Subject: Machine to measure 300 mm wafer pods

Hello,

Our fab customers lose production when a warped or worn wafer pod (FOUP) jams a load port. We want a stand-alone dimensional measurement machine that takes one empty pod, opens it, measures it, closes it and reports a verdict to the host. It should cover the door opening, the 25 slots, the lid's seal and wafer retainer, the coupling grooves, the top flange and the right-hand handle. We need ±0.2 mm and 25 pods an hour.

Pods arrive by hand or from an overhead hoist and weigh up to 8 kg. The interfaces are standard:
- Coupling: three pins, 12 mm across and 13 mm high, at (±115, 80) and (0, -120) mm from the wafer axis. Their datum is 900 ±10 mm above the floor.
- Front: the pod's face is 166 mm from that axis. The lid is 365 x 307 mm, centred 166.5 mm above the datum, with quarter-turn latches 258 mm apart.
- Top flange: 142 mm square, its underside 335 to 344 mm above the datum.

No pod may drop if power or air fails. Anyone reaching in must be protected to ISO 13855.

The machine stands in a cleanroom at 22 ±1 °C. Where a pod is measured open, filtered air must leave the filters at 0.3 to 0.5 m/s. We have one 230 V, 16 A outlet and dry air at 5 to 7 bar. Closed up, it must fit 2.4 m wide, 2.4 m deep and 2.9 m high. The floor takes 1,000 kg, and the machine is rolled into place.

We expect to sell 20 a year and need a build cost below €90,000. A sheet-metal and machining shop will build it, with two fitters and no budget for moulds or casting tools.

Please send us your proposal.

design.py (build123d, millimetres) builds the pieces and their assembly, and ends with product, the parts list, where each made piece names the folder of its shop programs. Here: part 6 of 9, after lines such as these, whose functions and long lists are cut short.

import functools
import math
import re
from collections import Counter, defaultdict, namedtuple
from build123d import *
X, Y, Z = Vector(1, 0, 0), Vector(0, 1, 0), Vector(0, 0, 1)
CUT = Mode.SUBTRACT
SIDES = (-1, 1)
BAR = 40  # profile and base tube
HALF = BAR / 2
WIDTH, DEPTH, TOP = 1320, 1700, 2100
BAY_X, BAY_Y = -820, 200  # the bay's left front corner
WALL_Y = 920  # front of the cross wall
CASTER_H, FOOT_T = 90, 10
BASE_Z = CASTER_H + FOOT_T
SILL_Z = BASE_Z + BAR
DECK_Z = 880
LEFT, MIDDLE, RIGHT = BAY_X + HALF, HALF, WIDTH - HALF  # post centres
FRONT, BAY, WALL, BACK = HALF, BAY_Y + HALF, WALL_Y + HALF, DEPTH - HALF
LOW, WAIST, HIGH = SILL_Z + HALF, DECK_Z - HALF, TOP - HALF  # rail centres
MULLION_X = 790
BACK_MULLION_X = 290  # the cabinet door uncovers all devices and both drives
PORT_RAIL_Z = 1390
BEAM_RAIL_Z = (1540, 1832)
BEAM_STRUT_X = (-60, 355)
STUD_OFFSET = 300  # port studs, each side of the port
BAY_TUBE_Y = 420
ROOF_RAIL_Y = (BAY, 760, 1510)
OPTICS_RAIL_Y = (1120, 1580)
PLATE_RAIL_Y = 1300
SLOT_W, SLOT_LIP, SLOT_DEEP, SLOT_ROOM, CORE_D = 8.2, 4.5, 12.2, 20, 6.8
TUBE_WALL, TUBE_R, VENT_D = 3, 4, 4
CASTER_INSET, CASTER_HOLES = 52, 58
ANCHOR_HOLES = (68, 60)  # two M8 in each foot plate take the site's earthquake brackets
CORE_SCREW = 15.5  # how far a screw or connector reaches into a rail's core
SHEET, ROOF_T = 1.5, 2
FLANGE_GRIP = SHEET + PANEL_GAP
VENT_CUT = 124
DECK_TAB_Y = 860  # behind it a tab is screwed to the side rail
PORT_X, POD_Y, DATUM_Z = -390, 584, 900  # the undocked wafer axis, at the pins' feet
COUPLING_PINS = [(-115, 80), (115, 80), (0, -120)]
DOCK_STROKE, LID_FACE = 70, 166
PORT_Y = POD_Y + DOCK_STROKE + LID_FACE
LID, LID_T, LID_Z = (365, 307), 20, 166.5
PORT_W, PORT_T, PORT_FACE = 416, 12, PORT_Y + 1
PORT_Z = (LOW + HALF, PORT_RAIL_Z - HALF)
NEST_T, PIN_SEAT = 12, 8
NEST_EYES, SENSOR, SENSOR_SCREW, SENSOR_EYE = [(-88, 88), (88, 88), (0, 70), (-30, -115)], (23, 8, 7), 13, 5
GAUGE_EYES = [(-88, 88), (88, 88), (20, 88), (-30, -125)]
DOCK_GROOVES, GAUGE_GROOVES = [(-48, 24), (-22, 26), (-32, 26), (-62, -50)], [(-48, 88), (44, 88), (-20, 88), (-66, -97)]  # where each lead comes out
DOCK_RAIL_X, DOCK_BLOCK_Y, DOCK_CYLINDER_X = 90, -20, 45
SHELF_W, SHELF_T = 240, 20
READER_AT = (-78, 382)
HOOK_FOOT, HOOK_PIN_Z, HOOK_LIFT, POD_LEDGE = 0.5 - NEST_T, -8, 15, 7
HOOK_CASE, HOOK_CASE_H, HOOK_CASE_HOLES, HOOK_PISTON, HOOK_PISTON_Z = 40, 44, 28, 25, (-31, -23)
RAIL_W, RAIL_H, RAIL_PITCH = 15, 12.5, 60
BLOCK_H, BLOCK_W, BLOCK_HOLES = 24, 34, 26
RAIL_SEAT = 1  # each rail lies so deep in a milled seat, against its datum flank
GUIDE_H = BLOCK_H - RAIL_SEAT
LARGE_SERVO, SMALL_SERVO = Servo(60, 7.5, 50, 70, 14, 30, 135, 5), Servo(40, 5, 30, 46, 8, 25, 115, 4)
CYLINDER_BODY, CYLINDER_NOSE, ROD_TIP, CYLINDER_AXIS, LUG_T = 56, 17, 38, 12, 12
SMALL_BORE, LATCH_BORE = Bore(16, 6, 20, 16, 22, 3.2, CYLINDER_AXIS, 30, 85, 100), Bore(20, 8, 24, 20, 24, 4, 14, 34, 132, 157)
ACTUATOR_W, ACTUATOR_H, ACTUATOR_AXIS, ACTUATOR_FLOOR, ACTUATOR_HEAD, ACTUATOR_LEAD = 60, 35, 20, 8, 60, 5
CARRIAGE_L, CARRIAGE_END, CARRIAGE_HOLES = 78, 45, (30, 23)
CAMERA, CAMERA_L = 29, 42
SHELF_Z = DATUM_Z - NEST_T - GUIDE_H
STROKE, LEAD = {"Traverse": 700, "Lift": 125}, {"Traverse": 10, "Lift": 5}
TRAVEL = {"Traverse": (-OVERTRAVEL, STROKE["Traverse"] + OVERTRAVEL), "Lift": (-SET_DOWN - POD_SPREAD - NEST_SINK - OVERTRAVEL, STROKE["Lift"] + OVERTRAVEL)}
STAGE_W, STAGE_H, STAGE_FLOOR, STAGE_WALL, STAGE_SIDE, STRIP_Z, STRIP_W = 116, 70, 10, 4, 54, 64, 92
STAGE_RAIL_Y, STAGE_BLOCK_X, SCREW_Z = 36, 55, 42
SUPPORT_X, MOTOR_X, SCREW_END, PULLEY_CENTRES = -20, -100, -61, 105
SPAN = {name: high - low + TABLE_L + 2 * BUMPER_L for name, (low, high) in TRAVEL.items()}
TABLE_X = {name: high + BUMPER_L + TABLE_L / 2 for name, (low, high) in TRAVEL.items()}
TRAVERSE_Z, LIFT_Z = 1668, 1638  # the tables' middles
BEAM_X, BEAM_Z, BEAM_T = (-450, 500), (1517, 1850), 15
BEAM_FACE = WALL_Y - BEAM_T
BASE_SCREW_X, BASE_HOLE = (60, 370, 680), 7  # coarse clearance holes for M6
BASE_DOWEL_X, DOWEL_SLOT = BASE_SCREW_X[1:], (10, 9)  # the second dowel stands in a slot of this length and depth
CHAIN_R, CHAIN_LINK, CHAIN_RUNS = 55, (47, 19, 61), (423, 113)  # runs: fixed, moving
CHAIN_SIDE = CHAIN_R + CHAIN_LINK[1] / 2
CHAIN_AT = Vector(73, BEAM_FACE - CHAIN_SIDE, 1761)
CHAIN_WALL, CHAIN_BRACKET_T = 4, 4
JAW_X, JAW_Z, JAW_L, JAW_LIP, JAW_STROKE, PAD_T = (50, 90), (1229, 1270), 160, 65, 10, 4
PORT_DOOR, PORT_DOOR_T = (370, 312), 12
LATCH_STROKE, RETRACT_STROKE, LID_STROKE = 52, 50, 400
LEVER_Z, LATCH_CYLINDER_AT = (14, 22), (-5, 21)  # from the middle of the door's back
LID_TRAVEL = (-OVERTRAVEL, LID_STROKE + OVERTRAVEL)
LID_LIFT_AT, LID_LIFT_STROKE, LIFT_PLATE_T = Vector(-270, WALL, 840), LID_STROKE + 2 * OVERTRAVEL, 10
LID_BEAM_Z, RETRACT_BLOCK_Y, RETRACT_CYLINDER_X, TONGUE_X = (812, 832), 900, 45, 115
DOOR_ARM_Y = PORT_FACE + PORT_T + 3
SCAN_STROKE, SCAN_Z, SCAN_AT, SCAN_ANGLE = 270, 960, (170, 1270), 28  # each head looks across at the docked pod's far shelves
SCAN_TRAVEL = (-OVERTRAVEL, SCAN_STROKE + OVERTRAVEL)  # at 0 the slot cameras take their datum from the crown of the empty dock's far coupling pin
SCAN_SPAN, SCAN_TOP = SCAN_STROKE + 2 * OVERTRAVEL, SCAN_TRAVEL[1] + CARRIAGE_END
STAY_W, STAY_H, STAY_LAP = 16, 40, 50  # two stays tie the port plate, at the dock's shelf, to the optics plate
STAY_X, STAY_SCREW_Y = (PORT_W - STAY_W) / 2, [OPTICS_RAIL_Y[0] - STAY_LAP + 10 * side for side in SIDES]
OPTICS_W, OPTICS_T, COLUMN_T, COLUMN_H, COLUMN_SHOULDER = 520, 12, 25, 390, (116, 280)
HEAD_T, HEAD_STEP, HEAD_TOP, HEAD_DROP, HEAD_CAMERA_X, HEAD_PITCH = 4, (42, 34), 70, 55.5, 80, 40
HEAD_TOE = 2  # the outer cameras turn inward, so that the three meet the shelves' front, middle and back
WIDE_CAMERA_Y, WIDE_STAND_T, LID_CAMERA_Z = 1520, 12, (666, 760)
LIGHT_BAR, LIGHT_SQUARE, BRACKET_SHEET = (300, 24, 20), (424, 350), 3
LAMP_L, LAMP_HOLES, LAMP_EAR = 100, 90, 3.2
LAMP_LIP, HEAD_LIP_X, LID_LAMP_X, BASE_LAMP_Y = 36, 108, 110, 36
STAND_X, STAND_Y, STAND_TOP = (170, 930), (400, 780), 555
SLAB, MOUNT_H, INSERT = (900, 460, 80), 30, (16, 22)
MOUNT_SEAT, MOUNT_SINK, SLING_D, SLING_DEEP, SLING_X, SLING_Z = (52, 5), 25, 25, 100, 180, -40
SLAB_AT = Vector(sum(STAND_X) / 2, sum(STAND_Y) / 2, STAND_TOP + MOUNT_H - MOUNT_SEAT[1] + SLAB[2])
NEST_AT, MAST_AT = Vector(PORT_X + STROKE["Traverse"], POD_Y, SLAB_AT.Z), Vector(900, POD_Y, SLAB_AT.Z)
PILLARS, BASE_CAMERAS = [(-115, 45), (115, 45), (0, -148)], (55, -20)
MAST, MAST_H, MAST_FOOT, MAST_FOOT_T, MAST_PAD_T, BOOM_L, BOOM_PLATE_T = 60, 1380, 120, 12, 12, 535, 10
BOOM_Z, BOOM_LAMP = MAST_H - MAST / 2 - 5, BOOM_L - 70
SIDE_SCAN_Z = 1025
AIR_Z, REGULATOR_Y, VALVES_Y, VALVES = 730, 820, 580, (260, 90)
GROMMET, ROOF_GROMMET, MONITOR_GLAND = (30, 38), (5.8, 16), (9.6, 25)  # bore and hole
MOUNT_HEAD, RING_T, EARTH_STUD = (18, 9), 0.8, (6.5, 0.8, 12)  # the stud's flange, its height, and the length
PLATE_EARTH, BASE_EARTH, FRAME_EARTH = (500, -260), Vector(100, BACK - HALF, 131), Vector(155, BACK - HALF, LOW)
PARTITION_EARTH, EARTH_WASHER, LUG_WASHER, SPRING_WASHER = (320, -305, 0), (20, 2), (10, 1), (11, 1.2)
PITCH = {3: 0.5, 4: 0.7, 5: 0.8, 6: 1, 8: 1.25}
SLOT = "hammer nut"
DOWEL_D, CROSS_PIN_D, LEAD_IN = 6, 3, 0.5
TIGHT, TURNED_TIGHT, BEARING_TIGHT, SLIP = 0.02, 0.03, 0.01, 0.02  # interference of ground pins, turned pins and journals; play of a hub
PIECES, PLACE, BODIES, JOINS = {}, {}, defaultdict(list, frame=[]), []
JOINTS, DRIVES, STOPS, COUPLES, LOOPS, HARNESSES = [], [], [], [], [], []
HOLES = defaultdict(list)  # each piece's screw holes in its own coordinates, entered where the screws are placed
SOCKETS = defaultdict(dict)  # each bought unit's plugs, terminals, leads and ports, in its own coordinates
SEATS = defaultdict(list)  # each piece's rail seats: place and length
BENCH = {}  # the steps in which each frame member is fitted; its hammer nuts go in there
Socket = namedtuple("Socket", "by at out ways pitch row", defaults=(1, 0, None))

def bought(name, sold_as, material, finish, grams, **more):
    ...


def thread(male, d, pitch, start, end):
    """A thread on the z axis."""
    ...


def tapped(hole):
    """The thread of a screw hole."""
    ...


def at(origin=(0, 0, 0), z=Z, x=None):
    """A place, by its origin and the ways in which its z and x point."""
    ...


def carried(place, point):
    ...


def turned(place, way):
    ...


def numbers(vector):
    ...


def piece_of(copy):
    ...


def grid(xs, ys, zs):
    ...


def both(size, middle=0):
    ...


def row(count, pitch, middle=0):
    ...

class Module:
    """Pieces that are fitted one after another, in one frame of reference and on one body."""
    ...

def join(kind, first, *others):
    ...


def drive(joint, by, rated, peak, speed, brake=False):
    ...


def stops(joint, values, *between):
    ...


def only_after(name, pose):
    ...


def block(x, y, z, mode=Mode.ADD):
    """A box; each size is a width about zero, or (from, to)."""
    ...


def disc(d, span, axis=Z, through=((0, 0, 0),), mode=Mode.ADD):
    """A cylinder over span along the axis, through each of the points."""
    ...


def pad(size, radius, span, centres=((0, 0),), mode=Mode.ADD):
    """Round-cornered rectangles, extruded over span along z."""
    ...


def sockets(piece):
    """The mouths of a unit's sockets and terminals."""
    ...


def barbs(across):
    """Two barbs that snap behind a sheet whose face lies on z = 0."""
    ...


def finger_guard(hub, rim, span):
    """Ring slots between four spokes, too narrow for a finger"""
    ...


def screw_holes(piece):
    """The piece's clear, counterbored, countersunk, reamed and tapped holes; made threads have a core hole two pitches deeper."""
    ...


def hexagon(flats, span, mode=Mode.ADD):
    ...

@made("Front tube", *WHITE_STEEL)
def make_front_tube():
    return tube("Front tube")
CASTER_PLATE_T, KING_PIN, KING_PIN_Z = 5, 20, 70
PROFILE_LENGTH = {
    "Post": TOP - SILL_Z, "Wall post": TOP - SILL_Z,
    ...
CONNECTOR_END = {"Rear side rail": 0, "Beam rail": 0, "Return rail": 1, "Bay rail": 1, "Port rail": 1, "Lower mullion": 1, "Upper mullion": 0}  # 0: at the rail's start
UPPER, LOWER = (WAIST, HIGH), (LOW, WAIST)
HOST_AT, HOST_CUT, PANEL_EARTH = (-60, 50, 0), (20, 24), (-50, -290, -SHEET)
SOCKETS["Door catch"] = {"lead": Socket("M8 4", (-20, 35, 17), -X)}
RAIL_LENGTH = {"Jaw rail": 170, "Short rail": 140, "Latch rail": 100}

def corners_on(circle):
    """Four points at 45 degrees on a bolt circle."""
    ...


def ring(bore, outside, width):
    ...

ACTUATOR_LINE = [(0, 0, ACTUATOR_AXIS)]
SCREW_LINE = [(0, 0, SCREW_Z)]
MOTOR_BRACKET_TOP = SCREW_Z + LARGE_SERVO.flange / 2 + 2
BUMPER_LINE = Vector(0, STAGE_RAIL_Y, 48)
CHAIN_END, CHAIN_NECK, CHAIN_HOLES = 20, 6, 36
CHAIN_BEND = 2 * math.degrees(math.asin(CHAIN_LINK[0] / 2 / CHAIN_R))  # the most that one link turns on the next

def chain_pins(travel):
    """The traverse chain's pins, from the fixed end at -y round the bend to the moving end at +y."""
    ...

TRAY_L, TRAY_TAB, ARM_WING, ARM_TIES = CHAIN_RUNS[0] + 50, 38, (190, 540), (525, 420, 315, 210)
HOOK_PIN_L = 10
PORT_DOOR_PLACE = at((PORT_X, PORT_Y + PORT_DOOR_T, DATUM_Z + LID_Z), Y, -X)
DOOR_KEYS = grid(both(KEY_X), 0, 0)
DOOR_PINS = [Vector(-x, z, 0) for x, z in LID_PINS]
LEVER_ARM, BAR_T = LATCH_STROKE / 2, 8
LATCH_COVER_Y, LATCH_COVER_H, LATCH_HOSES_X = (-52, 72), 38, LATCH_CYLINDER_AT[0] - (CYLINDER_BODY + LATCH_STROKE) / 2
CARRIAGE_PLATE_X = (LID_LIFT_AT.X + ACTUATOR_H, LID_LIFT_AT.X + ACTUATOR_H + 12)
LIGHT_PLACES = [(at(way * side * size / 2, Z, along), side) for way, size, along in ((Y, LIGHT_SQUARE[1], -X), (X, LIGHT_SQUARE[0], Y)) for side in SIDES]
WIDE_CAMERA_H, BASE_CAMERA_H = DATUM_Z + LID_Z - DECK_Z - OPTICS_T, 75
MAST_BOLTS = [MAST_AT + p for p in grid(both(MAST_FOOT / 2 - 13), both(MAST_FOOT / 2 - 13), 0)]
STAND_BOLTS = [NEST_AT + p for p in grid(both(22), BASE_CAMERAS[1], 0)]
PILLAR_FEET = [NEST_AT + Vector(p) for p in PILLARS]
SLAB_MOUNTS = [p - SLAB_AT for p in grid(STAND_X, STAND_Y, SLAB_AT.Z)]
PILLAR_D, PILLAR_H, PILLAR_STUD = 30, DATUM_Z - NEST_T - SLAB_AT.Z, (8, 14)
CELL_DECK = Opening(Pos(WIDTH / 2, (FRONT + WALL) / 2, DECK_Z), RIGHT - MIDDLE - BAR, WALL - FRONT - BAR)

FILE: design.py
PIECES["Earth nut"] = {"bought": "ISO4032 M5"}


def make_earth_nut():
    with BuildPart() as nut:
        hexagon(8, (0, 4.7))
        Hole(2.5)
    return nut.part


PIECES["Lug washer"] = {"bought": "ISO7089 M5"}


def make_lug_washer():
    return ring(5.3, *LUG_WASHER)


@bought("Lock washer", "conical spring washer DIN 6796 for M5, 5.3 x 11 x 1.2, 1.55 high when free", "spring steel", "zinc steel", 1)
def make_lock_washer():
    return ring(5.3, *SPRING_WASHER)


@bought("Earth washer", "serrated contact washer 5.3 x 20 x 2, for earthing anodised profile", "stainless steel", "stainless steel", 4)
def make_earth_washer():
    return ring(5.3, *EARTH_WASHER)


SOCKETS["Host socket"] = {"outside": Socket("RJ45", (0, 0, 3), Z), "inside": Socket("RJ45", (0, 0, -32), -Z)}


@bought("Host socket", "snap-in RJ45 panel coupler, Cat 6, screened", "PBT", "black plastic", 14)
def make_host_socket():
    with BuildPart() as coupler:
        pad([v + 6 for v in HOST_CUT], 2, (0, 3))
        block(*HOST_CUT, (-32, 0))
        barbs(HOST_CUT[1])
        sockets("Host socket")
    return coupler.part


CABINET_FAN = "snap-in filter fan 148 with DC motor, 24 V 8 W, 100 m3/h"
SOCKETS["Cabinet fan case"] = {"supply": Socket("ferrule", (0, 12, -58), -Z, 2, 7)}


def vent_grille(deep):
    pad((148, 148), 5, (0, 6))
    block(VENT_CUT, VENT_CUT, (-deep, 0))
    block(VENT_CUT - 4, VENT_CUT - 4, (-deep, 2), CUT)
    with Locations(*grid(0, row(9, 13), 4)):
        Box(VENT_CUT - 8, 7, 4, mode=CUT)
    barbs(VENT_CUT)


@bought("Vent grille", "snap-in outlet filter 148", "ABS", "light grey plastic", 120)
def make_vent_grille():
    with BuildPart() as grille:
        vent_grille(18)
    return grille.part


@bought("Cabinet fan case", CABINET_FAN, "ABS", "light grey plastic", 380)
def make_cabinet_fan_case():
    with BuildPart() as case:
        vent_grille(58)
        block(VENT_CUT, VENT_CUT, (-58, -54))
        finger_guard(44, VENT_CUT - 10, (-58, -54))
        disc(44, (-58, -50))
        disc(8, (-58, -30))
        sockets("Cabinet fan case")
    return case.part


@bought("Cabinet fan", CABINET_FAN, "PBT", "black plastic", 90)
def make_cabinet_fan():
    with BuildPart() as fan:
        disc(46, (-49.9, -24))
        with Locations((0, 0, -37)), PolarLocations(38, 7):
            Box(36, 24, 1.5, rotation=(45, 0, 0))
        disc(8.1, (-50, -29.9), mode=CUT)
    return fan.part


SOCKETS["Air regulator"] = {"in": Socket("fitting", (-62, 0, 25), -X), "out": Socket("fitting", (62, 0, 25), X), "switch": Socket("M8 4", (34, -22, 40), -Y)}


@bought("Air regulator", "filter regulator with shut-off valve, gauge and pressure switch, G1/4, 0.5 to 8 bar", "aluminium", "light grey paint", 520)
def make_air_regulator():
    line = [(0, 0, 25)]
    with BuildPart() as unit:
        block(90, 44, (0, 50))
        disc(38, (-110, 0), Y, line)
        disc(32, (0, 70), Y, line)
        disc(40, (50, 66))
        disc(15, both(62), X, line)
        for side in SIDES:
            disc(8, (side * 48, side * 62), X, line, CUT)
        sockets("Air regulator")
        screw_holes("Air regulator")
    return unit.part


VALVE_X = dict(zip(("jaws", "vacuum", "latch", "retract", "hook", "clamp", "dock"), row(7, 17, -70.5)))
VALVE_PORTS = {f"{name} {port}": Socket("fitting", (x, -VALVES[1] / 2, z), -Y) for name, x in VALVE_X.items() for port, z in zip("A" if name == "jaws" else "AB", (28, 12))}
SOCKETS["Valve terminal"] = {
    **VALVE_PORTS, "air": Socket("fitting", (-VALVES[0] / 2, 0, 25), -X), "IO-Link": Socket("M8 4", (-3, -VALVES[1] / 2, 22), -Y),
    **{f"input {k + 1}": Socket("M8 4", point, -Y) for k, point in enumerate(grid(row(5, 17, 48), -VALVES[1] / 2, row(3, 17, 31)))},
    "input 16": Socket("M8 4", (-3, -VALVES[1] / 2, 48), -Y),
    **{name: Socket("M12 4", (110, -VALVES[1] / 2, z), -Y) for name, z in (("supply", 17), ("bus", 45))},
}


@bought("Valve terminal", "fieldbus valve terminal, five 5/3 closed-centre and one 3/2 solenoid valve on a supply of their own, a vacuum ejector with switch, 16 M8 sockets of two inputs each, an IO-Link master port, 24 V 10 W", "aluminium", "light grey paint", 1500)
def make_valve_terminal():
    with BuildPart() as unit:
        block(*VALVES, (0, 40))
        block((-10, VALVES[0] / 2), VALVES[1], (0, 62))
        with Locations(*grid(list(VALVE_X.values()), 0, 56)):
            Box(15, 84, 32)
        disc(4, (0, 10), Y, [port.at for port in VALVE_PORTS.values()], CUT)
        disc(8, (0, 14), X, [SOCKETS["Valve terminal"]["air"].at], CUT)
        sockets("Valve terminal")
        screw_holes("Valve terminal")
    return unit.part


def grommet(bore, hole, sheet):
    """Its groove takes a sheet whose face lies on z = 0."""
    with BuildPart() as sleeve:
        disc(hole + 3, (-sheet - 3, -sheet))
        disc(hole + 6, (0, 3))
        fillet(sleeve.edges().filter_by(GeomType.CIRCLE).sort_by(Axis.Z)[::3], 2)
        disc(hole, (-sheet, 0))
        Hole(bore / 2)
    return sleeve.part


@bought("Grommet", "rubber grommet, bore 30, for a hole of 38 in sheet 1.5", "EPDM rubber", "black rubber", 6)
def make_grommet():
    return grommet(*GROMMET, SHEET)


@bought("Roof grommet", "sealing strain-relief grommet for a cable of 5 to 7, for a hole of 16 in sheet 2", "EPDM rubber", "black rubber", 4)
def make_roof_grommet():
    return grommet(*ROOF_GROMMET, ROOF_T)


@bought("Monitor gland", "split strain-relief grommet for two cables of 4 to 5, for a hole of 25 in sheet 1.5", "EPDM rubber", "black rubber", 5)
def make_monitor_gland():
    return grommet(*MONITOR_GLAND, SHEET)


def mount_head():
    """A tie passes under its roof either way."""
    wide, high = MOUNT_HEAD
    pad((wide, wide), 2, (0, high))
    for size in ((wide, 6), (6, wide)):
        block(*size, (high - 5, high - 2), CUT)


@bought("Slot tie mount", "quarter-turn cable tie clip for slot 8", "PA66", "black plastic", 3)
def make_slot_tie_mount():
    with BuildPart() as mount:
        disc(16, (-SLOT_LIP - 3, -SLOT_LIP))
        block(7.8, 16, 20, Mode.INTERSECT)
        disc(7.7, (-SLOT_LIP, 0))
        mount_head()
    return mount.part


@bought("Panel tie mount", "self-adhesive cable tie mount 28 x 28", "PA66", "white plastic", 3)
def make_panel_tie_mount():
    with BuildPart() as mount:
        pad((28, 28), 2, (0, 2))
        mount_head()
    return mount.part


# ================================================================ Assembly: base and frame


def profile_at(point):
    """The frame member whose axis runs through the point, and the way in which it runs."""
    for copy, place in PLACE.items():
        if piece_of(copy) in PROFILE_LENGTH:
            own = carried(place.inverse(), point)
            if math.hypot(own.X, own.Y) < 0.1 and 0 < own.Z < PROFILE_LENGTH[piece_of(copy)]:
                return copy, turned(place, Z)
    raise ValueError(f"no frame member at {point}")

def hammer_nut(point, out, d):
    """Pushed into the slot under a point of a profile's face, against its spring, and turned a quarter. Its square boss then snaps up
    between the lips, so that it can't turn back or fall out of an upright or overhead slot before its screw comes."""
    piece = f"Hammer nut M{d}"
    PIECES[piece] = {"bought": f"drop-in T-slot nut M{d} with retaining spring and locking boss, 16 x 7.8 x 4.5, for slot 8", "material": "mild steel", "finish": "zinc steel",
                     "grams": 5, "threads": [thread(False, d, PITCH[d], 2.2, -4.5)]}
    member, along = profile_at(point - out * HALF)
    nut = Module().copy(piece, at(point - out * SLOT_LIP, out, along))
    join("snap", nut, member)
    BENCH[member].append({"put": [nut], "turn": {"at": numbers(point), "axis": numbers(out), "angle": 90}, "from": numbers(out), "travel": math.ceil(SLOT_DEEP)})


def fit_base(shop):
    """The welded base with the slab's stand, on its casters."""
    z = BASE_Z + HALF

    def weld_on(piece, start, way, *others, come=Z):
        copy = shop.put(piece, at(start, way), come * 100)
        join("weld", copy, *others)
        return copy

    front = shop.put("Front tube", at((MIDDLE, FRONT, z), X))
    middle, right = weld_on("Middle tube", (MIDDLE, FRONT, z), Y, front), weld_on("Side tube", (RIGHT, FRONT, z), Y, front)
    back = weld_on("Back tube", (LEFT, BACK, z), X, middle, right)
    left = weld_on("Bay side tube", (LEFT, BAY_Y + TUBE_WALL, z), Y, back)
    weld_on("Tube cap", (LEFT, BAY_Y, z), -Y, left, come=-Y)
    bay = weld_on("Bay tube", (LEFT + HALF, BAY_TUBE_Y, z), X, left, middle)
    cross = [weld_on("Cross tube", (BAR, y, z), X, middle, right) for y in (*STAND_Y, WALL)]
    weld_on("Bay floor", ((LEFT + MIDDLE) / 2, (BAY_TUBE_Y + BACK) / 2, z), Z, left, middle, bay, back)
    weld_on("Cabinet floor", (WIDTH / 2, (WALL + BACK) / 2, z), Z, middle, right, cross[2], back)
    weld_on("Wall floor", (WIDTH / 2, (STAND_Y[1] + WALL) / 2, z), Z, middle, right, *cross[1:])
    weld_on("Cell floor", (WIDTH / 2, (FRONT + STAND_Y[0]) / 2, z), Z, middle, right, front, cross[0])
    weld_on("Cell floor", (WIDTH / 2, sum(STAND_Y) / 2, z), Z, middle, right, *cross[:2])
    weld_on("Earth stud", BASE_EARTH, -Y, back, come=-Y)
    legs = {(x, y): weld_on("Stand leg", (x, y, SILL_Z), Z, under) for x in STAND_X for y, under in zip(STAND_Y, cross)}
    for y in STAND_Y:
        weld_on("Stand long brace", (STAND_X[0] + HALF, y, STAND_TOP - 70), X, *(legs[x, y] for x in STAND_X))
    for x in STAND_X:
        weld_on("Stand short brace", (x, STAND_Y[0] + HALF, STAND_TOP - 70), Y, *(legs[x, y] for y in STAND_Y))
    for (x, y), leg in legs.items():
        weld_on("Stand pad", (x, y, STAND_TOP), Z, leg)
    outer_left, outer_right, outer_back = BAY_X + CASTER_INSET, WIDTH - CASTER_INSET, DEPTH - CASTER_INSET
    feet = [(CASTER_INSET, CASTER_INSET, X, front, middle), (outer_right, CASTER_INSET, -X, front, right), (outer_left, BAY_TUBE_Y + 25, X, bay, left),
            (CASTER_INSET, WALL_Y, X, middle, cross[2]), (outer_right, WALL_Y, -X, right, cross[2]),
            (outer_left, outer_back, X, back, left), (CASTER_INSET, outer_back, X, back, middle), (outer_right, outer_back, -X, back, right)]
    plates = shop.put("Foot plate", [at((x, y, CASTER_H), Z, way) for x, y, way, *tubes in feet], -Z * 30)
    for k, (plate, (x, y, way, *tubes)) in enumerate(zip(plates, feet), 1):
        join("weld", plate, *tubes)
        swivel, under = f"caster {k}", CASTER_H - CASTER_PLATE_T
        top, *below = shop.unit((x, y, 0), {"Caster plate": None, "Caster housing": swivel, "Caster foot": swivel}, -Z * 30)
        shop.joint(swivel, "hinge", (x, y, (KING_PIN_Z + under) / 2), Z)
        for side in SIDES:
            shop.screws("Button", 6, grid(x + side * CASTER_HOLES / 2, both(CASTER_HOLES / 2, y), under), -Z, top, plate, CASTER_PLATE_T, reach=9, then=X * side * 30)
    for point in grid(ANCHOR_HOLES[0], both(ANCHOR_HOLES[1] / 2), 0):
        shop.by(plates[0]).hole(plates[0], "tap", point, -Z, 8, FOOT_T)
    return {"front": front, "back": back, "left": left, "middle": middle, "right": right, "bay": bay}


def fit_connector(bench, rail, end, out, slot):
    bench.hole(rail, "tap", end, out, 8, math.ceil(CORE_SCREW + 1.5 * PITCH[8]))
    bench.put("Rail connector", at(end, out, slot), out * (CORE_SCREW + 1), slot * BAR)


def fit_frame(shop, tubes):
    """Button screws in the rails' cores slide down the posts' slots, and are tightened through key holes.
    Where two rails meet a post in line, the later one has a connector there that needs no key hole; so have both mullions at the waist rail."""
    corners = [(MIDDLE, FRONT), (RIGHT, FRONT), (LEFT, BAY), (MIDDLE, BAY), (RIGHT, WALL), (LEFT, BACK), (MIDDLE, BACK), (RIGHT, BACK)]
    posts = shop.put("Post", [(x, y, SILL_Z) for x, y in corners], Z * 100) + shop.put("Wall post", grid((LEFT, MIDDLE), WALL, SILL_Z), Z * 100)
    BENCH.update(dict.fromkeys(posts, shop.steps))

    def ladder(rails, rungs=()):
        """Rails with the members between them, joined on the bench."""
        bench, ends = shop.aside(), []
        for piece, start, way in [*rungs, *rails]:
            length = PROFILE_LENGTH[piece]
            copy = bench.put(piece, at(start, way), *([way * (length + BAR)] if bench.steps else []))
            BENCH[copy] = shop.steps if way == Z else bench.steps  # uprights get their nuts once they stand
            for end, out in enumerate((-way, way)):
                point = Vector(start) + way * length * end
                if CONNECTOR_END.get(piece) == end:
                    fit_connector(bench, copy, point, out, Z if way == rails[0][2] else rails[0][2])
                else:
                    bench.screws("Button", 8, [point + out * SLOT_LIP], out, [], copy, SLOT_LIP, reach=16)
                    ends.append((point, out))
        for point, out in ends:
            shop.hole(profile_at(point + out * HALF)[0], "clear", point + out * BAR, out, 7, BAR)
        shop.fit(copy.lower().replace("-", " "), bench, Z * (TOP + BAR - min(start[2] for piece, start, way in rails)))

    def bay(y, z, piece="Bay rail"):
        return piece, (LEFT + HALF, y, z), X

    def cell(y, z, piece="Cell rail"):
        return piece, (MIDDLE + HALF, y, z), X

    def side(x, z):
        return ("Cell side rail", (x, FRONT + HALF, z), Y) if x == RIGHT else ("Bay side rail", (x, BAY + HALF, z), Y)

    def rear(x, z):
        return "Rear side rail", (x, WALL + HALF, z), Y

    def upright(piece, x, y, z):
        return piece, (x, y, z + HALF), Z

    ladder([cell(BACK, z, "Back rail") for z in LOWER], [upright("Lower mullion", BACK_MULLION_X, BACK, LOW)])
    for rail in (side(LEFT, LOW), side(MIDDLE, LOW), side(RIGHT, LOW), rear(LEFT, LOW), cell(WALL, LOW), bay(BACK, LOW), ("Return rail", (MIDDLE, BAR, LOW), Y)):
        ladder([rail])
    ladder([rear(MIDDLE, LOW), rear(RIGHT, LOW)], [cell(PLATE_RAIL_Y, LOW)])
    for rail in (side(LEFT, WAIST), side(MIDDLE, WAIST), side(RIGHT, WAIST), bay(BAY, WAIST), bay(BACK, WAIST), cell(WALL, WAIST)):
        ladder([rail])
    ladder([rear(x, WAIST) for x in (LEFT, MIDDLE, RIGHT)], [*(bay(y, WAIST, "Port rail") for y in OPTICS_RAIL_Y), cell(PLATE_RAIL_Y, WAIST)])
    ladder([bay(WALL, z, "Port rail") for z in (LOW, PORT_RAIL_Z)], [upright("Port stud", x, WALL, LOW) for x in both(STUD_OFFSET, PORT_X)])
    ladder([bay(WALL, z, "Port rail") for z in BEAM_RAIL_Z], [upright("Strut", BEAM_STRUT_X[0], WALL, BEAM_RAIL_Z[0])])
    ladder([cell(WALL, z, "Beam rail") for z in BEAM_RAIL_Z], [upright("Strut", BEAM_STRUT_X[1], WALL, BEAM_RAIL_Z[0])])
    ladder([cell(FRONT, z, "Door rail") for z in (LOW, WAIST, HIGH)], [upright("Lower mullion", MULLION_X, FRONT, LOW), upright("Upper mullion", MULLION_X, FRONT, WAIST)])
    ladder([side(MIDDLE, HIGH), side(RIGHT, HIGH)], [cell(y, HIGH) for y in ROOF_RAIL_Y[:2]])
    ladder([side(LEFT, HIGH)])
    ladder([rear(LEFT, HIGH), rear(MIDDLE, HIGH)], [bay(ROOF_RAIL_Y[2], HIGH)])
    for rail in (rear(RIGHT, HIGH), cell(WALL, HIGH), cell(BACK, HIGH), *(bay(y, HIGH) for y in (BAY, WALL, BACK)), ("Return rail", (MIDDLE, BAR, HIGH), Y)):
        ladder([rail])
    sills = {"front": grid((220, 1100), FRONT, BASE_Z), "back": grid((-600, 1100), BACK, BASE_Z), "left": grid(LEFT, (300, 1500), BASE_Z),
             "middle": grid(MIDDLE, 860, BASE_Z), "right": grid(RIGHT, (600, 1100), BASE_Z)}
    for name, points in sills.items():
        shop.screws("Cap", 6, points, -Z, tubes[name], SLOT, BAR, sink=BAR - TUBE_WALL)
    post = shop.put("Camera post", (PORT_X, BAY_TUBE_Y, SILL_Z), Y * 50)
    BENCH[post] = shop.steps
    shop.screws("Cap", 8, [(PORT_X, BAY_TUBE_Y, BASE_Z)], -Z, tubes["bay"], post, BAR, sink=BAR - TUBE_WALL, reach=17)


# ================================================================ Assembly: guides and drives


def fit_guide(bench, piece, place, host, runner, bodies):
    """A rail in a seat of its host, and blocks slid on from its end; bodies: what the block at each place along the rail carries."""
    bench, length = bench.on(place=place * Pos(0, 0, -RAIL_SEAT)), RAIL_LENGTH[piece]
    SEATS[piece_of(host)].append((PLACE[host].inverse() * bench.frame, length))
    rail = bench.put(piece, (0, 0, 0), Z * 60)
    bench.screws("Cap", 4, grid(row((length - RAIL_W) // RAIL_PITCH + 1, RAIL_PITCH), 0, RAIL_H), Z, rail, host, RAIL_H, sink=5.3, reach=7)
    return [bench.on(body).put(runner, (x, 0, 0), X * (length / 2 - x + 30)) for x, body in bodies.items()]


def screw_to_block(bench, runner, copy, grip, sink):
    along = both(BLOCK_HOLES / 2) if piece_of(runner) == "Long block" else 0
    bench.by(runner).screws("Cap", 4, grid(along, both(BLOCK_HOLES / 2), BLOCK_H + grip), Z, copy, runner, grip, sink=sink, reach=5.5)


def fit_motor(bench, piece, servo, place, host, rotor, shelf=0):
    """shelf: the thickness of a slotted wall between the motor and the piece that takes its screws."""
    bench = bench.on(place=place)
    case, shaft = bench.unit((0, 0, 0), {f"{piece} case": None, f"{piece} shaft": rotor}, -Z * (servo.reach + 5))
    corners = corners_on(servo.circle)[::1 if servo == LARGE_SERVO else 3]
    bench.screws("Cap", servo.screw, [p - Z * servo.plate for p in corners], -Z, case, host, servo.plate + shelf, reach=1.8 * servo.screw - 1.5, then=-Z * servo.length)
    return [case, shaft]


def fit_actuator(bench, kind, axis, travel, place, host, way, plugs=-Y):
    """A ball screw actuator with its braked servo; way: 1 if the carriage starts at the motor's end, -1 at the far one."""
    bench, rotor, length = bench.on(place=place), f"{axis} screw", travel[1] - travel[0] + 2 * CARRIAGE_END
    start = (length - way * sum(travel)) / 2
    body, screw, carriage = bench.copy(f"{kind} actuator"), bench.on(rotor).copy(f"{kind} screw"), bench.on(axis).copy(f"{kind} carriage", (start, 0, 0))
    bench.step([body, screw, carriage], Z * 30, -Y * 80)
    bench.screws("Cap", 4, grid((100, length - 100), both(13), ACTUATOR_FLOOR), Z, body, host, ACTUATOR_FLOOR, sink=4, reach=8, then=Z * 60)
    hub = bench.on(rotor).put("Small coupling", at((-34, 0, ACTUATOR_AXIS), -X), -X * 45)
    motor = fit_motor(bench, "Brake motor", SMALL_SERVO, at((-ACTUATOR_HEAD, 0, ACTUATOR_AXIS), X, plugs.cross(X)), body, rotor)
    join("clamp", hub, screw, motor[1])
    bench.joint(axis, "slide", (start, 0, ACTUATOR_AXIS), X * way, travel)
    bench.joint(rotor, "hinge", ACTUATOR_LINE[0], X * -way)
    COUPLES.append({"follows": rotor, "drive": axis, "ratio": 360 / ACTUATOR_LEAD, "between": [screw, carriage], "unit": True})
    drive(axis, motor, 350, 1050, 250, brake=True)
    stops(axis, travel, carriage, body)
    return carriage


def carriage_holes(grip):
    return grid(both(CARRIAGE_HOLES[0] / 2), both(CARRIAGE_HOLES[1] / 2), ACTUATOR_H + grip)


def fit_cylinder(bench, kind, axis, stroke, place, ports, host, lug, out):
    """On the bench the nose is screwed into its bracket, and a nut locks it with the ports at their angle; out: how far the rod stands extended.
    The rod is turned into the lug, and the bracket is tightened where the slide has drawn it into line."""
    bench = bench.on(place=place)
    unit, seat = bench.aside(), ROD_TIP + out - LUG_T
    bore, family = (LATCH_BORE, "latch ") if kind == "Latch" else (SMALL_BORE, "")
    holder, nose_nut, rod_nut = (f"{family}{name}".capitalize() for name in ("cylinder bracket", "nose nut", "rod nut"))
    bracket = unit.put(holder, (0, 0, 0))
    case, rod = unit.copy(f"{kind} cylinder case", Rot(0, 0, ports)), unit.on(axis).copy(f"{kind} cylinder rod", (0, 0, out))
    unit.step([case, rod], -Z * (ROD_TIP + out + 5))
    unit.put(nose_nut, Rot(0, 0, 90), Z * (ROD_TIP + out))
    unit.on(axis).put(rod_nut, (0, 0, seat - bore.nut_t), Z * 20)
    bench.fit(f"{axis} cylinder", unit, -Z * (LUG_T + 3), X * 60)
    bench.screws("Cap", 4, grid(bore.axis - 1, both(bore.holes / 2), LUG_T / 2), X, bracket, host, 2 * bore.axis - 1, sink=4.5, reach=7.5)
    bench.hole(lug, "tap", Z * seat, -Z, bore.rod, LUG_T)
    PIECES[piece_of(lug)]["threads"] = [tapped(HOLES[piece_of(lug)][-1])]
    drive(axis, [case, rod], bore.pull, bore.push, 100)
    stops(axis, (0, stroke), rod, case)


# ================================================================ Assembly: load port and lid opener

JAWS_OPEN = {"left jaw": JAW_STROKE, "right jaw": JAW_STROKE}


def fit_nest(bench, piece, eyes, groove_ends):
    plate = bench.put(piece, (0, 0, 0))
    join("press", plate, *bench.put("Nest pin", COUPLING_PINS, Z * 20))
    for eye, end in zip(eyes, groove_ends):
        sensor = bench.put("Pod sensor", at((*eye, -NEST_T), Z, Vector(end) - Vector(eye)), -Z * 20)
        bench.by(sensor).screws("Flat", 3, [(SENSOR_SCREW, 0, 0)], -Z, sensor, plate, SENSOR[2], reach=NEST_T - SENSOR[2], deep=NEST_T - SENSOR[2])
    return plate


def fit_hook(bench, nest):
    """The hook is pinned on its actuator, and goes up with it into the plate's well."""
    unit = bench.aside()
    case, piston, shaft = unit.unit((0, 0, -NEST_T), {"Hook actuator case": None, "Hook actuator piston": "hook lift", "Hook actuator shaft": "pod hook"})
    hook = unit.on("pod hook").put("Pod hook", (0, 0, 0), Z * 20)
    join("press", unit.on("pod hook").put("Hook pin", at((0, -HOOK_PIN_L / 2, HOOK_PIN_Z), Y), Y * 30), hook, shaft)
    bench.fit("hook", unit, -Z * 20)
    bench.screws("Cap", 4, grid(both(HOOK_CASE_HOLES / 2), both(HOOK_CASE_HOLES / 2), 0)[::3], Z, nest, case, NEST_T, sink=4.5)
    bench.joint("hook lift", "slide", (0, 0, sum(HOOK_PISTON_Z) / 2 - NEST_T), Z, (0, HOOK_LIFT))
    bench.on("hook lift").joint("pod hook", "hinge", (0, 0, sum(HOOK_PISTON_Z) / 2 - NEST_T), Z, (0, 90))
    stops("hook lift", (0, HOOK_LIFT), piston, case)
    drive("hook lift", [case, piston], 180, 205, 100)
    drive("pod hook", [piston, shaft], 0.3, 0.3, 180)


def build_port_door(bench):
    """A cylinder drives the link bar, whose pins turn both keys through slotted levers."""
    door = bench.put("Port door", (0, 0, 0))
    seats = [at(p - Z * PORT_DOOR_T, -Z) for p in DOOR_PINS]
    bench.put("Suction cup", seats, -Z * 10)
    join("press", door, *bench.put("Lid pin", seats, -Z * 30))
    pin = Vector(-LEVER_ARM, -LEVER_ARM, 0)
    runner, = fit_guide(bench, "Latch rail", Pos(0, pin.Y), door, "Short block", {pin.X: "latch"})
    for name, centre in zip(("right key", "left key"), DOOR_KEYS):
        outer, inner = bench.unit(centre - Z * 7, {"Key outer ring": None, "Key inner ring": name}, Z * 15)
        key = bench.on(name).put("Latch key", centre, -Z * 40)
        arm = bench.on(name, at(centre, Z, pin))
        lever = arm.put("Key lever", (0, 0, 0), Z * 30)
        join("press", arm.put("Lever pin", at((0, -8, LEVER_Z[0] / 2), Y), Y * 20), lever, key)
        join("press", outer, door)
        join("press", inner, key)
        bench.joint(name, "hinge", centre, Z, (0, 90))
        LOOPS.append({"between": [name, "latch"], "type": "slot", "at": bench.point(centre + pin + Z * sum(LEVER_Z) / 2), "axis": bench.way(Z), "along": bench.way(pin.normalized())})
    link = bench.aside("latch", Pos(pin))
    bar = link.put("Link bar", (0, 0, 0))
    join("press", bar, *link.put("Link pin", [p + Z * (LEVER_Z[0] + 1) for p in DOOR_KEYS], -Z * 12))
    bench.fit("link bar", link, Z * 30)
    screw_to_block(bench.on("latch"), runner, bar, BAR_T, 3)
    fit_cylinder(bench, "Latch", "latch", LATCH_STROKE, at((*LATCH_CYLINDER_AT, LATCH_BORE.axis), X, Z), -90, door, bar, 0)
    bench.joint("latch", "slide", pin + Z * RAIL_H, X, (0, LATCH_STROKE))
    cover = bench.put("Latch cover", (0, 0, 0), Z * 45)
    bench.screws("Button", 4, grid(0, LATCH_COVER_Y[0] - 9, SHEET) + grid(both(150), LATCH_COVER_Y[1] + 9, SHEET), Z, cover, door, SHEET, reach=7)
    return door


def fit_lid_opener(shop):
    port, place = shop.on(place=Pos(PORT_X, 0)), at(LID_LIFT_AT, X, -Z)
    plate = port.put("Lid lift plate", place, X * 30)
    port.on(place=place).screws("Cap", 6, grid((30, LID_LIFT_STROKE + 60), 0, 0), Z, plate, SLOT, LIFT_PLATE_T, sink=6.5)
    carriage = fit_actuator(port, "Lid", "lid lift", LID_TRAVEL, place, plate, 1, plugs=Y)
    bench = port.aside("lid lift", Pos(0, WALL, LID_BEAM_Z[1]))
    beam = bench.put("Lid beam", (0, 0, 0))
    flange = bench.put("Carriage plate", (0, 0, 0), -X * 20)
    thick = CARRIAGE_PLATE_X[1] - CARRIAGE_PLATE_X[0]
    bench.screws("Cap", 6, grid(CARRIAGE_PLATE_X[0], both(18), -10), -X, flange, beam, thick, sink=6.5)
    middle, front = RETRACT_BLOCK_Y + RETRACT_STROKE / 2 - WALL, DOOR_ARM_Y - WALL
    runner, = fit_guide(bench, "Short rail", at((0, middle, 0), Z, Y), beam, "Long block", {-RETRACT_STROKE / 2: "lid retract"})
    cylinder = at((RETRACT_CYLINDER_X, front + ROD_TIP + RETRACT_STROKE, CYLINDER_AXIS), -Y, Z)
    slide = bench.on("lid retract")
    arm = slide.copy("Door arm", (0, front, 0))
    fit_cylinder(bench, "Short", "lid retract", RETRACT_STROKE, cylinder, -90, beam, arm, RETRACT_STROKE)
    slide.step([arm], -Y * (LUG_T + 1), Z * 40)
    screw_to_block(slide, runner, arm, 12, 0)
    bench.joint("lid retract", "slide", (0, RETRACT_BLOCK_Y - WALL, RAIL_H), Y, (0, RETRACT_STROKE), after={"latch": LATCH_STROKE})
    leaf = shop.aside("lid retract", PORT_DOOR_PLACE)
    door = build_port_door(leaf)
    bench.fit("port door", leaf, -Y * 50)
    slide.screws("Cap", 5, grid((-15, 40), front + LUG_T, (97, 138)), Y, arm, door, DOOR_ARM_Y + LUG_T - PORT_Y - PORT_DOOR_T, sink=5.5, reach=7.5)
    port.fit("lid opener", bench, X * 5, -Y * 260)
    port.on("lid lift").by(carriage).screws("Cap", 5, carriage_holes(thick), Z, flange, carriage, thick, reach=8)
    only_after("lid lift", {"latch": LATCH_STROKE, "lid retract": RETRACT_STROKE})


def fit_load_port(shop):
    port = shop.on(place=Pos(PORT_X, 0))
    bench, bridges = port.aside(), {}
    plate = bench.put("Port plate", at((0, PORT_FACE, 0), -Y))
    for z, inward in zip(PORT_Z, (1, -1)):
        bridges[z, inward] = bench.put("Port bridge", (0, WALL, z + inward * PORT_T / 2), Y * 20)
        bench.screws("Cap", 5, grid(both(170), PORT_FACE, z + inward * PORT_T / 2), -Y, plate, bridges[z, inward], PORT_T, sink=5.5)
    for x in both(STAY_X):
        stay = bench.put("Port stay", (x, 0, DECK_Z), Y * 20)
        bench.screws("Cap", 6, grid(x, PORT_FACE, both(11, DECK_Z - STAY_H / 2)), -Y, plate, stay, PORT_T, sink=6.5)
    port.fit("port plate", bench, -Y * 300)
    for (z, inward), bridge in bridges.items():
        port.screws("Cap", 6, grid(both(150), WALL, z + inward * PORT_T), Z * inward, bridge, SLOT, PORT_T)

    bench = port.aside(place=Pos(0, POD_Y, SHELF_Z))
    shelf = bench.put("Dock shelf", (0, 0, 0))
    runners = [fit_guide(bench, "Short rail", at((x, DOCK_BLOCK_Y + DOCK_STROKE / 2, 0), Z, Y), shelf, "Long block", {-DOCK_STROKE / 2: "dock"})[0] for x in both(DOCK_RAIL_X)]
    cylinder = at((DOCK_CYLINDER_X, ROD_TIP + DOCK_STROKE, -SHELF_T - CYLINDER_AXIS), -Y, -Z)
    lug = bench.on("dock").copy("Dock lug", (DOCK_CYLINDER_X, LUG_T / 2, GUIDE_H))
    fit_cylinder(bench, "Dock", "dock", DOCK_STROKE, cylinder, 90, shelf, lug, DOCK_STROKE)
    bench.step([lug], -Y * (LUG_T + 1), Z * 40)
    bench.joint("dock", "slide", (0, DOCK_BLOCK_Y, RAIL_H), Y, (0, DOCK_STROKE), after=JAWS_OPEN)
    port.fit("dock shelf", bench, -Y * 20, Z * 60)
    port.screws("Cap", 6, grid(both(100), PORT_FACE + PORT_T, SHELF_Z - SHELF_T / 2), Y, plate, shelf, PORT_T, sink=6.5, then=-Z * 120)
    port.screws("Cap", 8, [(0, BAY_TUBE_Y, SHELF_Z)], Z, shelf, "Camera post-1", SHELF_T)

    bench = port.aside(place=Pos(0, 0, DECK_Z))
    deck = bench.put("Bay deck", (0, 0, 0))
    cover = bench.put("Stage cover", (0, 0, SHEET), Z * 20)
    join("glue", cover, deck)
    reader = bench.put("Tag reader", (*READER_AT, SHEET + ROOF_T), Z * 20)
    bench.screws("Button", 4, grid(both(11, READER_AT[0]), READER_AT[1], 0), -Z, [deck, cover], reader, SHEET + ROOF_T)
    port.fit("bay deck", bench, Z * 45, -Y * 110, Z * 120, -Y * WALL_Y)
    port.screws("Button", 5, grid(both(STUD_OFFSET), WALL_Y - SHEET, WAIST), -Y, deck, SLOT, SHEET, then=-Z * 60)
    for x, y, out in ((MIDDLE, BAY_TUBE_Y, -X), (LEFT, DECK_TAB_Y, X)):
        shop.screws("Button", 5, [Vector(x, y, WAIST) + out * (HALF + FLANGE_GRIP)], out, deck, SLOT, FLANGE_GRIP, then=-Z * 60)

    dock = port.on("dock", Pos(0, POD_Y, DATUM_Z))
    bench = dock.aside()
    nest = fit_nest(bench, "Dock plate", NEST_EYES, DOCK_GROOVES)
    fit_hook(bench, nest)
    dock.fit("dock plate", bench, Z * 40)
    for runner in runners:
        screw_to_block(dock, runner, nest, NEST_T, 5)
    dock.screws("Cap", 5, grid(both(9, DOCK_CYLINDER_X), LUG_T / 2, 0), Z, nest, lug, NEST_T, sink=5.5)
    shop.on("lid retract").put("Pod lid", PORT_DOOR_PLACE, -Y * 40)
    for k in (1, 2):
        join("rests", "Pod lid-1", f"Lid pin-{k}")  # the cups' vacuum holds it there, and the keys turn behind its slots before the door moves


# ================================================================ Assembly: optics and gauge


def fit_camera(bench, place, host, grip):
    bench = bench.on(place=place)
    camera = bench.put("Camera", (0, 0, 0), Z * 30)
    bench.screws("Button", 3, grid(both(10), 0, -grip), -Z, host, camera, grip, reach=5)


def fit_lamp(bench, place, host):
    bench = bench.on(place=place)
    lamp = bench.put("Station lamp", (0, 0, 0), Z * 30)
    bench.screws("Button", 3, grid(both(LAMP_HOLES / 2), 0, LAMP_EAR), Z, lamp, host, LAMP_EAR, reach=3)


def fit_scanner(bench, axis, origin, host, piece, fan):
    """An upright actuator that raises a head of cameras; origin: on the host's face, behind the lowered carriage."""
    carriage = fit_actuator(bench, "Scan", axis, SCAN_TRAVEL, at(origin + Z * SCAN_TOP, X, -Z), host, -1)
    head = bench.aside(axis, Pos(origin + X * ACTUATOR_H))
    shelf = head.put(piece, (0, 0, 0))
    for k in fan:
        fit_camera(head, Pos(HEAD_CAMERA_X, k * HEAD_PITCH, -HEAD_DROP) * Rot(0, 0, -k * HEAD_TOE), shelf, HEAD_T)
    if piece == "Side camera head":
        fit_lamp(head, at((HEAD_LIP_X, 0, LIGHT_BAR[1] / 2 - HEAD_DROP - LAMP_LIP), X), shelf)
    bench.fit(f"{axis} head", head, X * 10)
    bench.on(axis).by(carriage).screws("Cap", 5, carriage_holes(HEAD_T), Z, shelf, carriage, HEAD_T, reach=8)


def fit_slot_optics(shop):
    place = at((PORT_X, WALL + HALF, DATUM_Z + LID_Z), -Y)
    bench = shop.aside(place=place)
    frame = bench.put("Light frame", (0, 0, 0))
    for spot, inward in LIGHT_PLACES:
        bar = bench.put("Light bar", spot, Z * 30)
        bench.by(bar).screws("Button", 3, grid(both(100), 0, -BRACKET_SHEET), -Z, frame, bar, BRACKET_SHEET, reach=5)
    shop.fit("light frame", bench, Y * 60)
    shop.on(place=place).screws("Button", 5, [(side * STUD_OFFSET, side * 120, -BRACKET_SHEET) for side in SIDES], -Z, frame, SLOT, BRACKET_SHEET)

    room = shop.on(place=Pos(PORT_X, 0, DECK_Z + OPTICS_T))
    bench = room.aside()
    plate = bench.put("Optics plate", (0, sum(OPTICS_RAIL_Y) / 2, -OPTICS_T))
    for side, axis in zip(SIDES, ("left scan", "right scan")):
        post = bench.on(place=Pos(side * SCAN_AT[0], SCAN_AT[1]) * Rot(0, 0, -90 - side * SCAN_ANGLE))
        column = post.put("Scan column", (0, 0, 0), Z * 20)
        post.screws("Cap", 8, grid(-COLUMN_T / 2, both(18), -OPTICS_T), -Z, plate, column, OPTICS_T)
        fit_scanner(post, axis, Z * (SCAN_Z - DECK_Z - OPTICS_T), column, "Slot camera head", (-1, 0, 1))
    stand = bench.put("Wide camera stand", (0, WIDE_CAMERA_Y, 0), Z * 20)
    bench.screws("Cap", 5, grid(-(CAMERA + WIDE_STAND_T) / 2, both(16, WIDE_CAMERA_Y), -OPTICS_T), -Z, plate, stand, OPTICS_T)
    fit_camera(bench, at((-CAMERA / 2, WIDE_CAMERA_Y, WIDE_CAMERA_H), X, -Y), stand, WIDE_STAND_T)
    room.fit("slot optics", bench, Z * 15, Y * 650)
    room.screws("Cap", 6, grid(both(200), OPTICS_RAIL_Y, 0), Z, plate, SLOT, OPTICS_T)
    for k, x in enumerate(both(STAY_X), 1):
        room.screws("Cap", 6, grid(x, STAY_SCREW_Y, 0), Z, plate, f"Port stay-{k}", OPTICS_T, sink=6.5)

    post = shop.on(place=at((PORT_X + HALF, BAY_TUBE_Y, sum(LID_CAMERA_Z) / 2), X))
    bench = post.aside()
    plate = bench.put("Lid camera plate", (0, 0, 0))
    for z in LID_CAMERA_Z:
        fit_camera(bench, at((80, z - sum(LID_CAMERA_Z) / 2, 0), -Z), plate, BRACKET_SHEET)
    fit_lamp(bench, at((LID_LAMP_X, 0, LAMP_LIP - LIGHT_BAR[1] / 2), X), plate)
    post.fit("lid cameras", bench, Z * 50, X * 60)
    post.screws("Button", 5, grid(0, both(50), BRACKET_SHEET), Z, plate, SLOT, BRACKET_SHEET, then=Z * 30 - X * 90)


def build_mast(bench):
    """Its x points at the nest."""
    foot = bench.put("Mast foot", (0, 0, 0))
    mast = bench.put("Mast tube", (0, 0, MAST_FOOT_T), Z * 20)
    scanner = Vector(MAST / 2 + MAST_PAD_T, 0, SIDE_SCAN_Z - MAST_AT.Z)
    bed = bench.put("Mast pad", at(scanner + Z * SCAN_TOP, X, -Z), X * 20)
    root = Vector(MAST / 2, 0, BOOM_Z)
    boom = bench.put("Boom tube", at(root, X), X * 20)
    tip = bench.put("Boom plate", at(root + X * (BOOM_L + BOOM_PLATE_T), X, -Z), X * 20)
    join("weld", mast, foot, bed, boom)
    join("weld", boom, tip)
    fit_scanner(bench, "side scan", scanner, bed, "Side camera head", [0])
    fit_camera(bench.by(tip), Pos(55, 0), tip, BOOM_PLATE_T)
    fit_lamp(bench.by(boom), at((0, -MAST / 2, BOOM_LAMP), -Y, Z), boom)
    return foot


def fit_gauge(shop):
    """Nest and mast stand on the granite and pass through the deck without touching it."""
    mounts = shop.put("Slab mount", grid(STAND_X, STAND_Y, STAND_TOP), Z * 20)
    shop.by(mounts[0]).hole("Stand pad-1", "tap", Vector(), Z, 8, FOOT_T)
    bench = shop.aside()
    slab = bench.put("Gauge slab", SLAB_AT)
    mast_inserts, stand_inserts, pillar_inserts = (bench.put("Slab insert", points, Z * 30) for points in (MAST_BOLTS, STAND_BOLTS, PILLAR_FEET))
    join("glue", slab, *mast_inserts, *stand_inserts, *pillar_inserts)
    stand = bench.put("Base camera stand", NEST_AT + Y * BASE_CAMERAS[1], Z * 20)
    for point, insert in zip(STAND_BOLTS, stand_inserts):
        bench.screws("Button", 8, [point + Z * BRACKET_SHEET], Z, stand, insert, BRACKET_SHEET)
    for side in SIDES:
        fit_camera(bench.by(stand), at((side * (BASE_CAMERAS[0] + CAMERA / 2), 0, BASE_CAMERA_H), X * -side, Z), stand, BRACKET_SHEET)
    fit_lamp(bench.by(stand), Pos(0, BASE_LAMP_Y, BRACKET_SHEET), stand)
    shop.fit("gauge slab", bench, Z * 10, X * WIDTH)
    for mount, point in zip(mounts, SLAB_MOUNTS):
        shop.screws("Cap", 8, [SLAB_AT + point], Z, slab, mount, SLAB[2] - MOUNT_SEAT[1], sink=MOUNT_SINK)
    deck = shop.put("Cell deck", CELL_DECK.place, Z * 60, X * WIDTH)
    for y, out in ((FRONT + HALF + FLANGE_GRIP, Y), (WALL_Y - FLANGE_GRIP, -Y)):
        shop.screws("Button", 5, grid(both(400, WIDTH / 2), y, WAIST), out, deck, SLOT, FLANGE_GRIP, then=-Z * 45)
    pillars = shop.put("Nest pillar", PILLAR_FEET, Z * 260)
    bench = shop.aside(place=Pos(NEST_AT.X, NEST_AT.Y, DATUM_Z))
    nest = fit_nest(bench, "Gauge nest", GAUGE_EYES, GAUGE_GROOVES)
    shop.fit("gauge nest", bench, Z * 30)
    for pillar in pillars:
        shop.by(pillar).screws("Cap", 6, [Z * (PILLAR_H + NEST_T)], Z, nest, pillar, NEST_T, sink=6.5)
    bench = shop.aside(place=at(MAST_AT, Z, -X))
    foot = build_mast(bench)
    shop.fit("mast", bench, Z * 260)
    for point, insert in zip(MAST_BOLTS, mast_inserts):
        shop.screws("Cap", 8, [point + Z * MAST_FOOT_T], Z, foot, insert, MAST_FOOT_T)


# ================================================================ Assembly: transfer

Stage = namedtuple("Stage", "name base head table screw")


def build_stage(bench, name, head_piece):
    """A linear module with its cover off; the table stands near the far end."""
    axis, rotor, middle = name.lower(), f"{name.lower()} screw", TABLE_X[name]
    base, head = bench.copy(f"{name} base"), bench.copy(head_piece)
    table, screw = bench.on(axis).copy(f"{name} table", (middle, 0, 0)), bench.on(rotor).copy(f"{name} screw", at(SCREW_LINE[0], X))
    bumpers = [bench.copy(f"{name} bumper", at(BUMPER_LINE + X * x, way)) for x, way in ((SPAN[name], -X), (0, X))]
    bench.step([base, head, table, screw, *bumpers])
    bench.joint(axis, "slide", (middle, 0, SCREW_Z), -X, TRAVEL[name])
    bench.joint(rotor, "hinge", SCREW_LINE[0], X)
    for value, bumper in zip(TRAVEL[name], bumpers):
        stops(axis, [value], table, bumper)
    COUPLES.append({"follows": rotor, "drive": axis, "ratio": 360 / LEAD[name], "between": [screw, table], "unit": True})
    return Stage(name, base, head, table, screw)


def close_stage(bench, stage):
    """The cover goes back on with the module's own screws."""
    bench.put(f"{stage.name} cover", (0, 0, STRIP_Z), Z * 20)


def fit_traverse_chain(shelf):
    """It lies on its side in the tray; each link bends one way only on the one before."""
    pins = chain_pins(0)
    parts, last, way = [shelf.copy("Traverse chain anchor", at(pins[0], Z, -X))], shelf, -X
    for k, (pin, following) in enumerate(zip(pins, pins[1:]), 1):
        link, bent, way = shelf.on(f"chain link {k}"), round(way.get_angle(following - pin), 2), following - pin
        parts.append(link.copy(f"Traverse chain {'inner' if k % 2 else 'outer'} link", at(pin, Z, way)))
        last.joint(link.body, "hinge", pin + Z * CHAIN_WALL / 2, -Z, (-math.ceil(bent), math.ceil(CHAIN_BEND - bent)), limp=True)
        last = link
    shelf.step([*parts, shelf.on("traverse").copy("Traverse chain end", pins[-1])], Y * 140)
    return parts[0]

def fit_traverse(shop):
    beam = shop.put("Beam plate", (0, BEAM_FACE, TRAVERSE_Z), -Y * 60)
    points = grid(BEAM_STRUT_X, BEAM_FACE, (*BEAM_RAIL_Z, BEAM_RAIL_Z[0] + 46, BEAM_RAIL_Z[1] - 46)) + grid(PORT_X, BEAM_FACE, BEAM_RAIL_Z)
    shop.screws("Cap", 6, points, -Y, beam, SLOT, BEAM_T, sink=6.5)
    wall = shop.on(place=at((PORT_X + TABLE_X["Traverse"], BEAM_FACE, TRAVERSE_Z), -Y, -X))
    bench = wall.aside()
    stage = build_stage(bench, "Traverse", "Motor bracket")
    hub = bench.on("traverse screw").put("Traverse coupling", at((SCREW_END - 4, 0, SCREW_Z), -X), -X * 60)
    motor = fit_motor(bench, "Traverse motor", LARGE_SERVO, at((MOTOR_X, 0, SCREW_Z), X, -Y), stage.head, "traverse screw")
    join("clamp", hub, stage.screw, motor[1])
    drive("traverse", motor, 700, 2100, 500, brake=True)
    dowels, floor = grid(BASE_DOWEL_X, 0, 0), STAGE_FLOOR + RAIL_SEAT
    for point in dowels:
        wall.hole(beam, "ream", point, Z, DOWEL_D - TIGHT, BEAM_T)
    wall.hole(stage.base, "ream", dowels[0], -Z, DOWEL_D + SLIP, floor)
    join("press", beam, *wall.put("Base dowel", [p - Z * 10 for p in dowels], Z * 20))
    wall.fit("traverse", bench, Z * 60)
    wall.screws("Cap", 6, grid(BASE_SCREW_X, both(18), floor), Z, stage.base, beam, floor, sink=6.5, reach=11, then=Z * 80, clear=BASE_HOLE)
    close_stage(wall, stage)
    guard = wall.put("Motor guard", (0, 0, 0), Z * 80)
    wall.screws("Button", 4, grid((MOTOR_X + SUPPORT_X) / 2, both(34.5), MOTOR_BRACKET_TOP + SHEET), Z, guard, stage.head, SHEET)

    shelf = shop.on(place=Pos(CHAIN_AT))
    tray = shelf.put("Chain tray", (0, 0, 0), -Y * 60)
    shelf.screws("Button", 5, grid((60, TRAY_L - 80), CHAIN_SIDE - ROOF_T, -17), -Y, tray, beam, ROOF_T, then=-Y * 100)
    chain = fit_traverse_chain(shelf.on(place=at(Z * CHAIN_LINK[2], -Z)))
    shelf.screws("Flat", 4, grid(CHAIN_RUNS[0] - CHAIN_END / 2, CHAIN_SIDE - CHAIN_WALL, both(CHAIN_HOLES / 2, CHAIN_LINK[2] / 2)), -Y, chain, beam, CHAIN_WALL)
    return stage.table
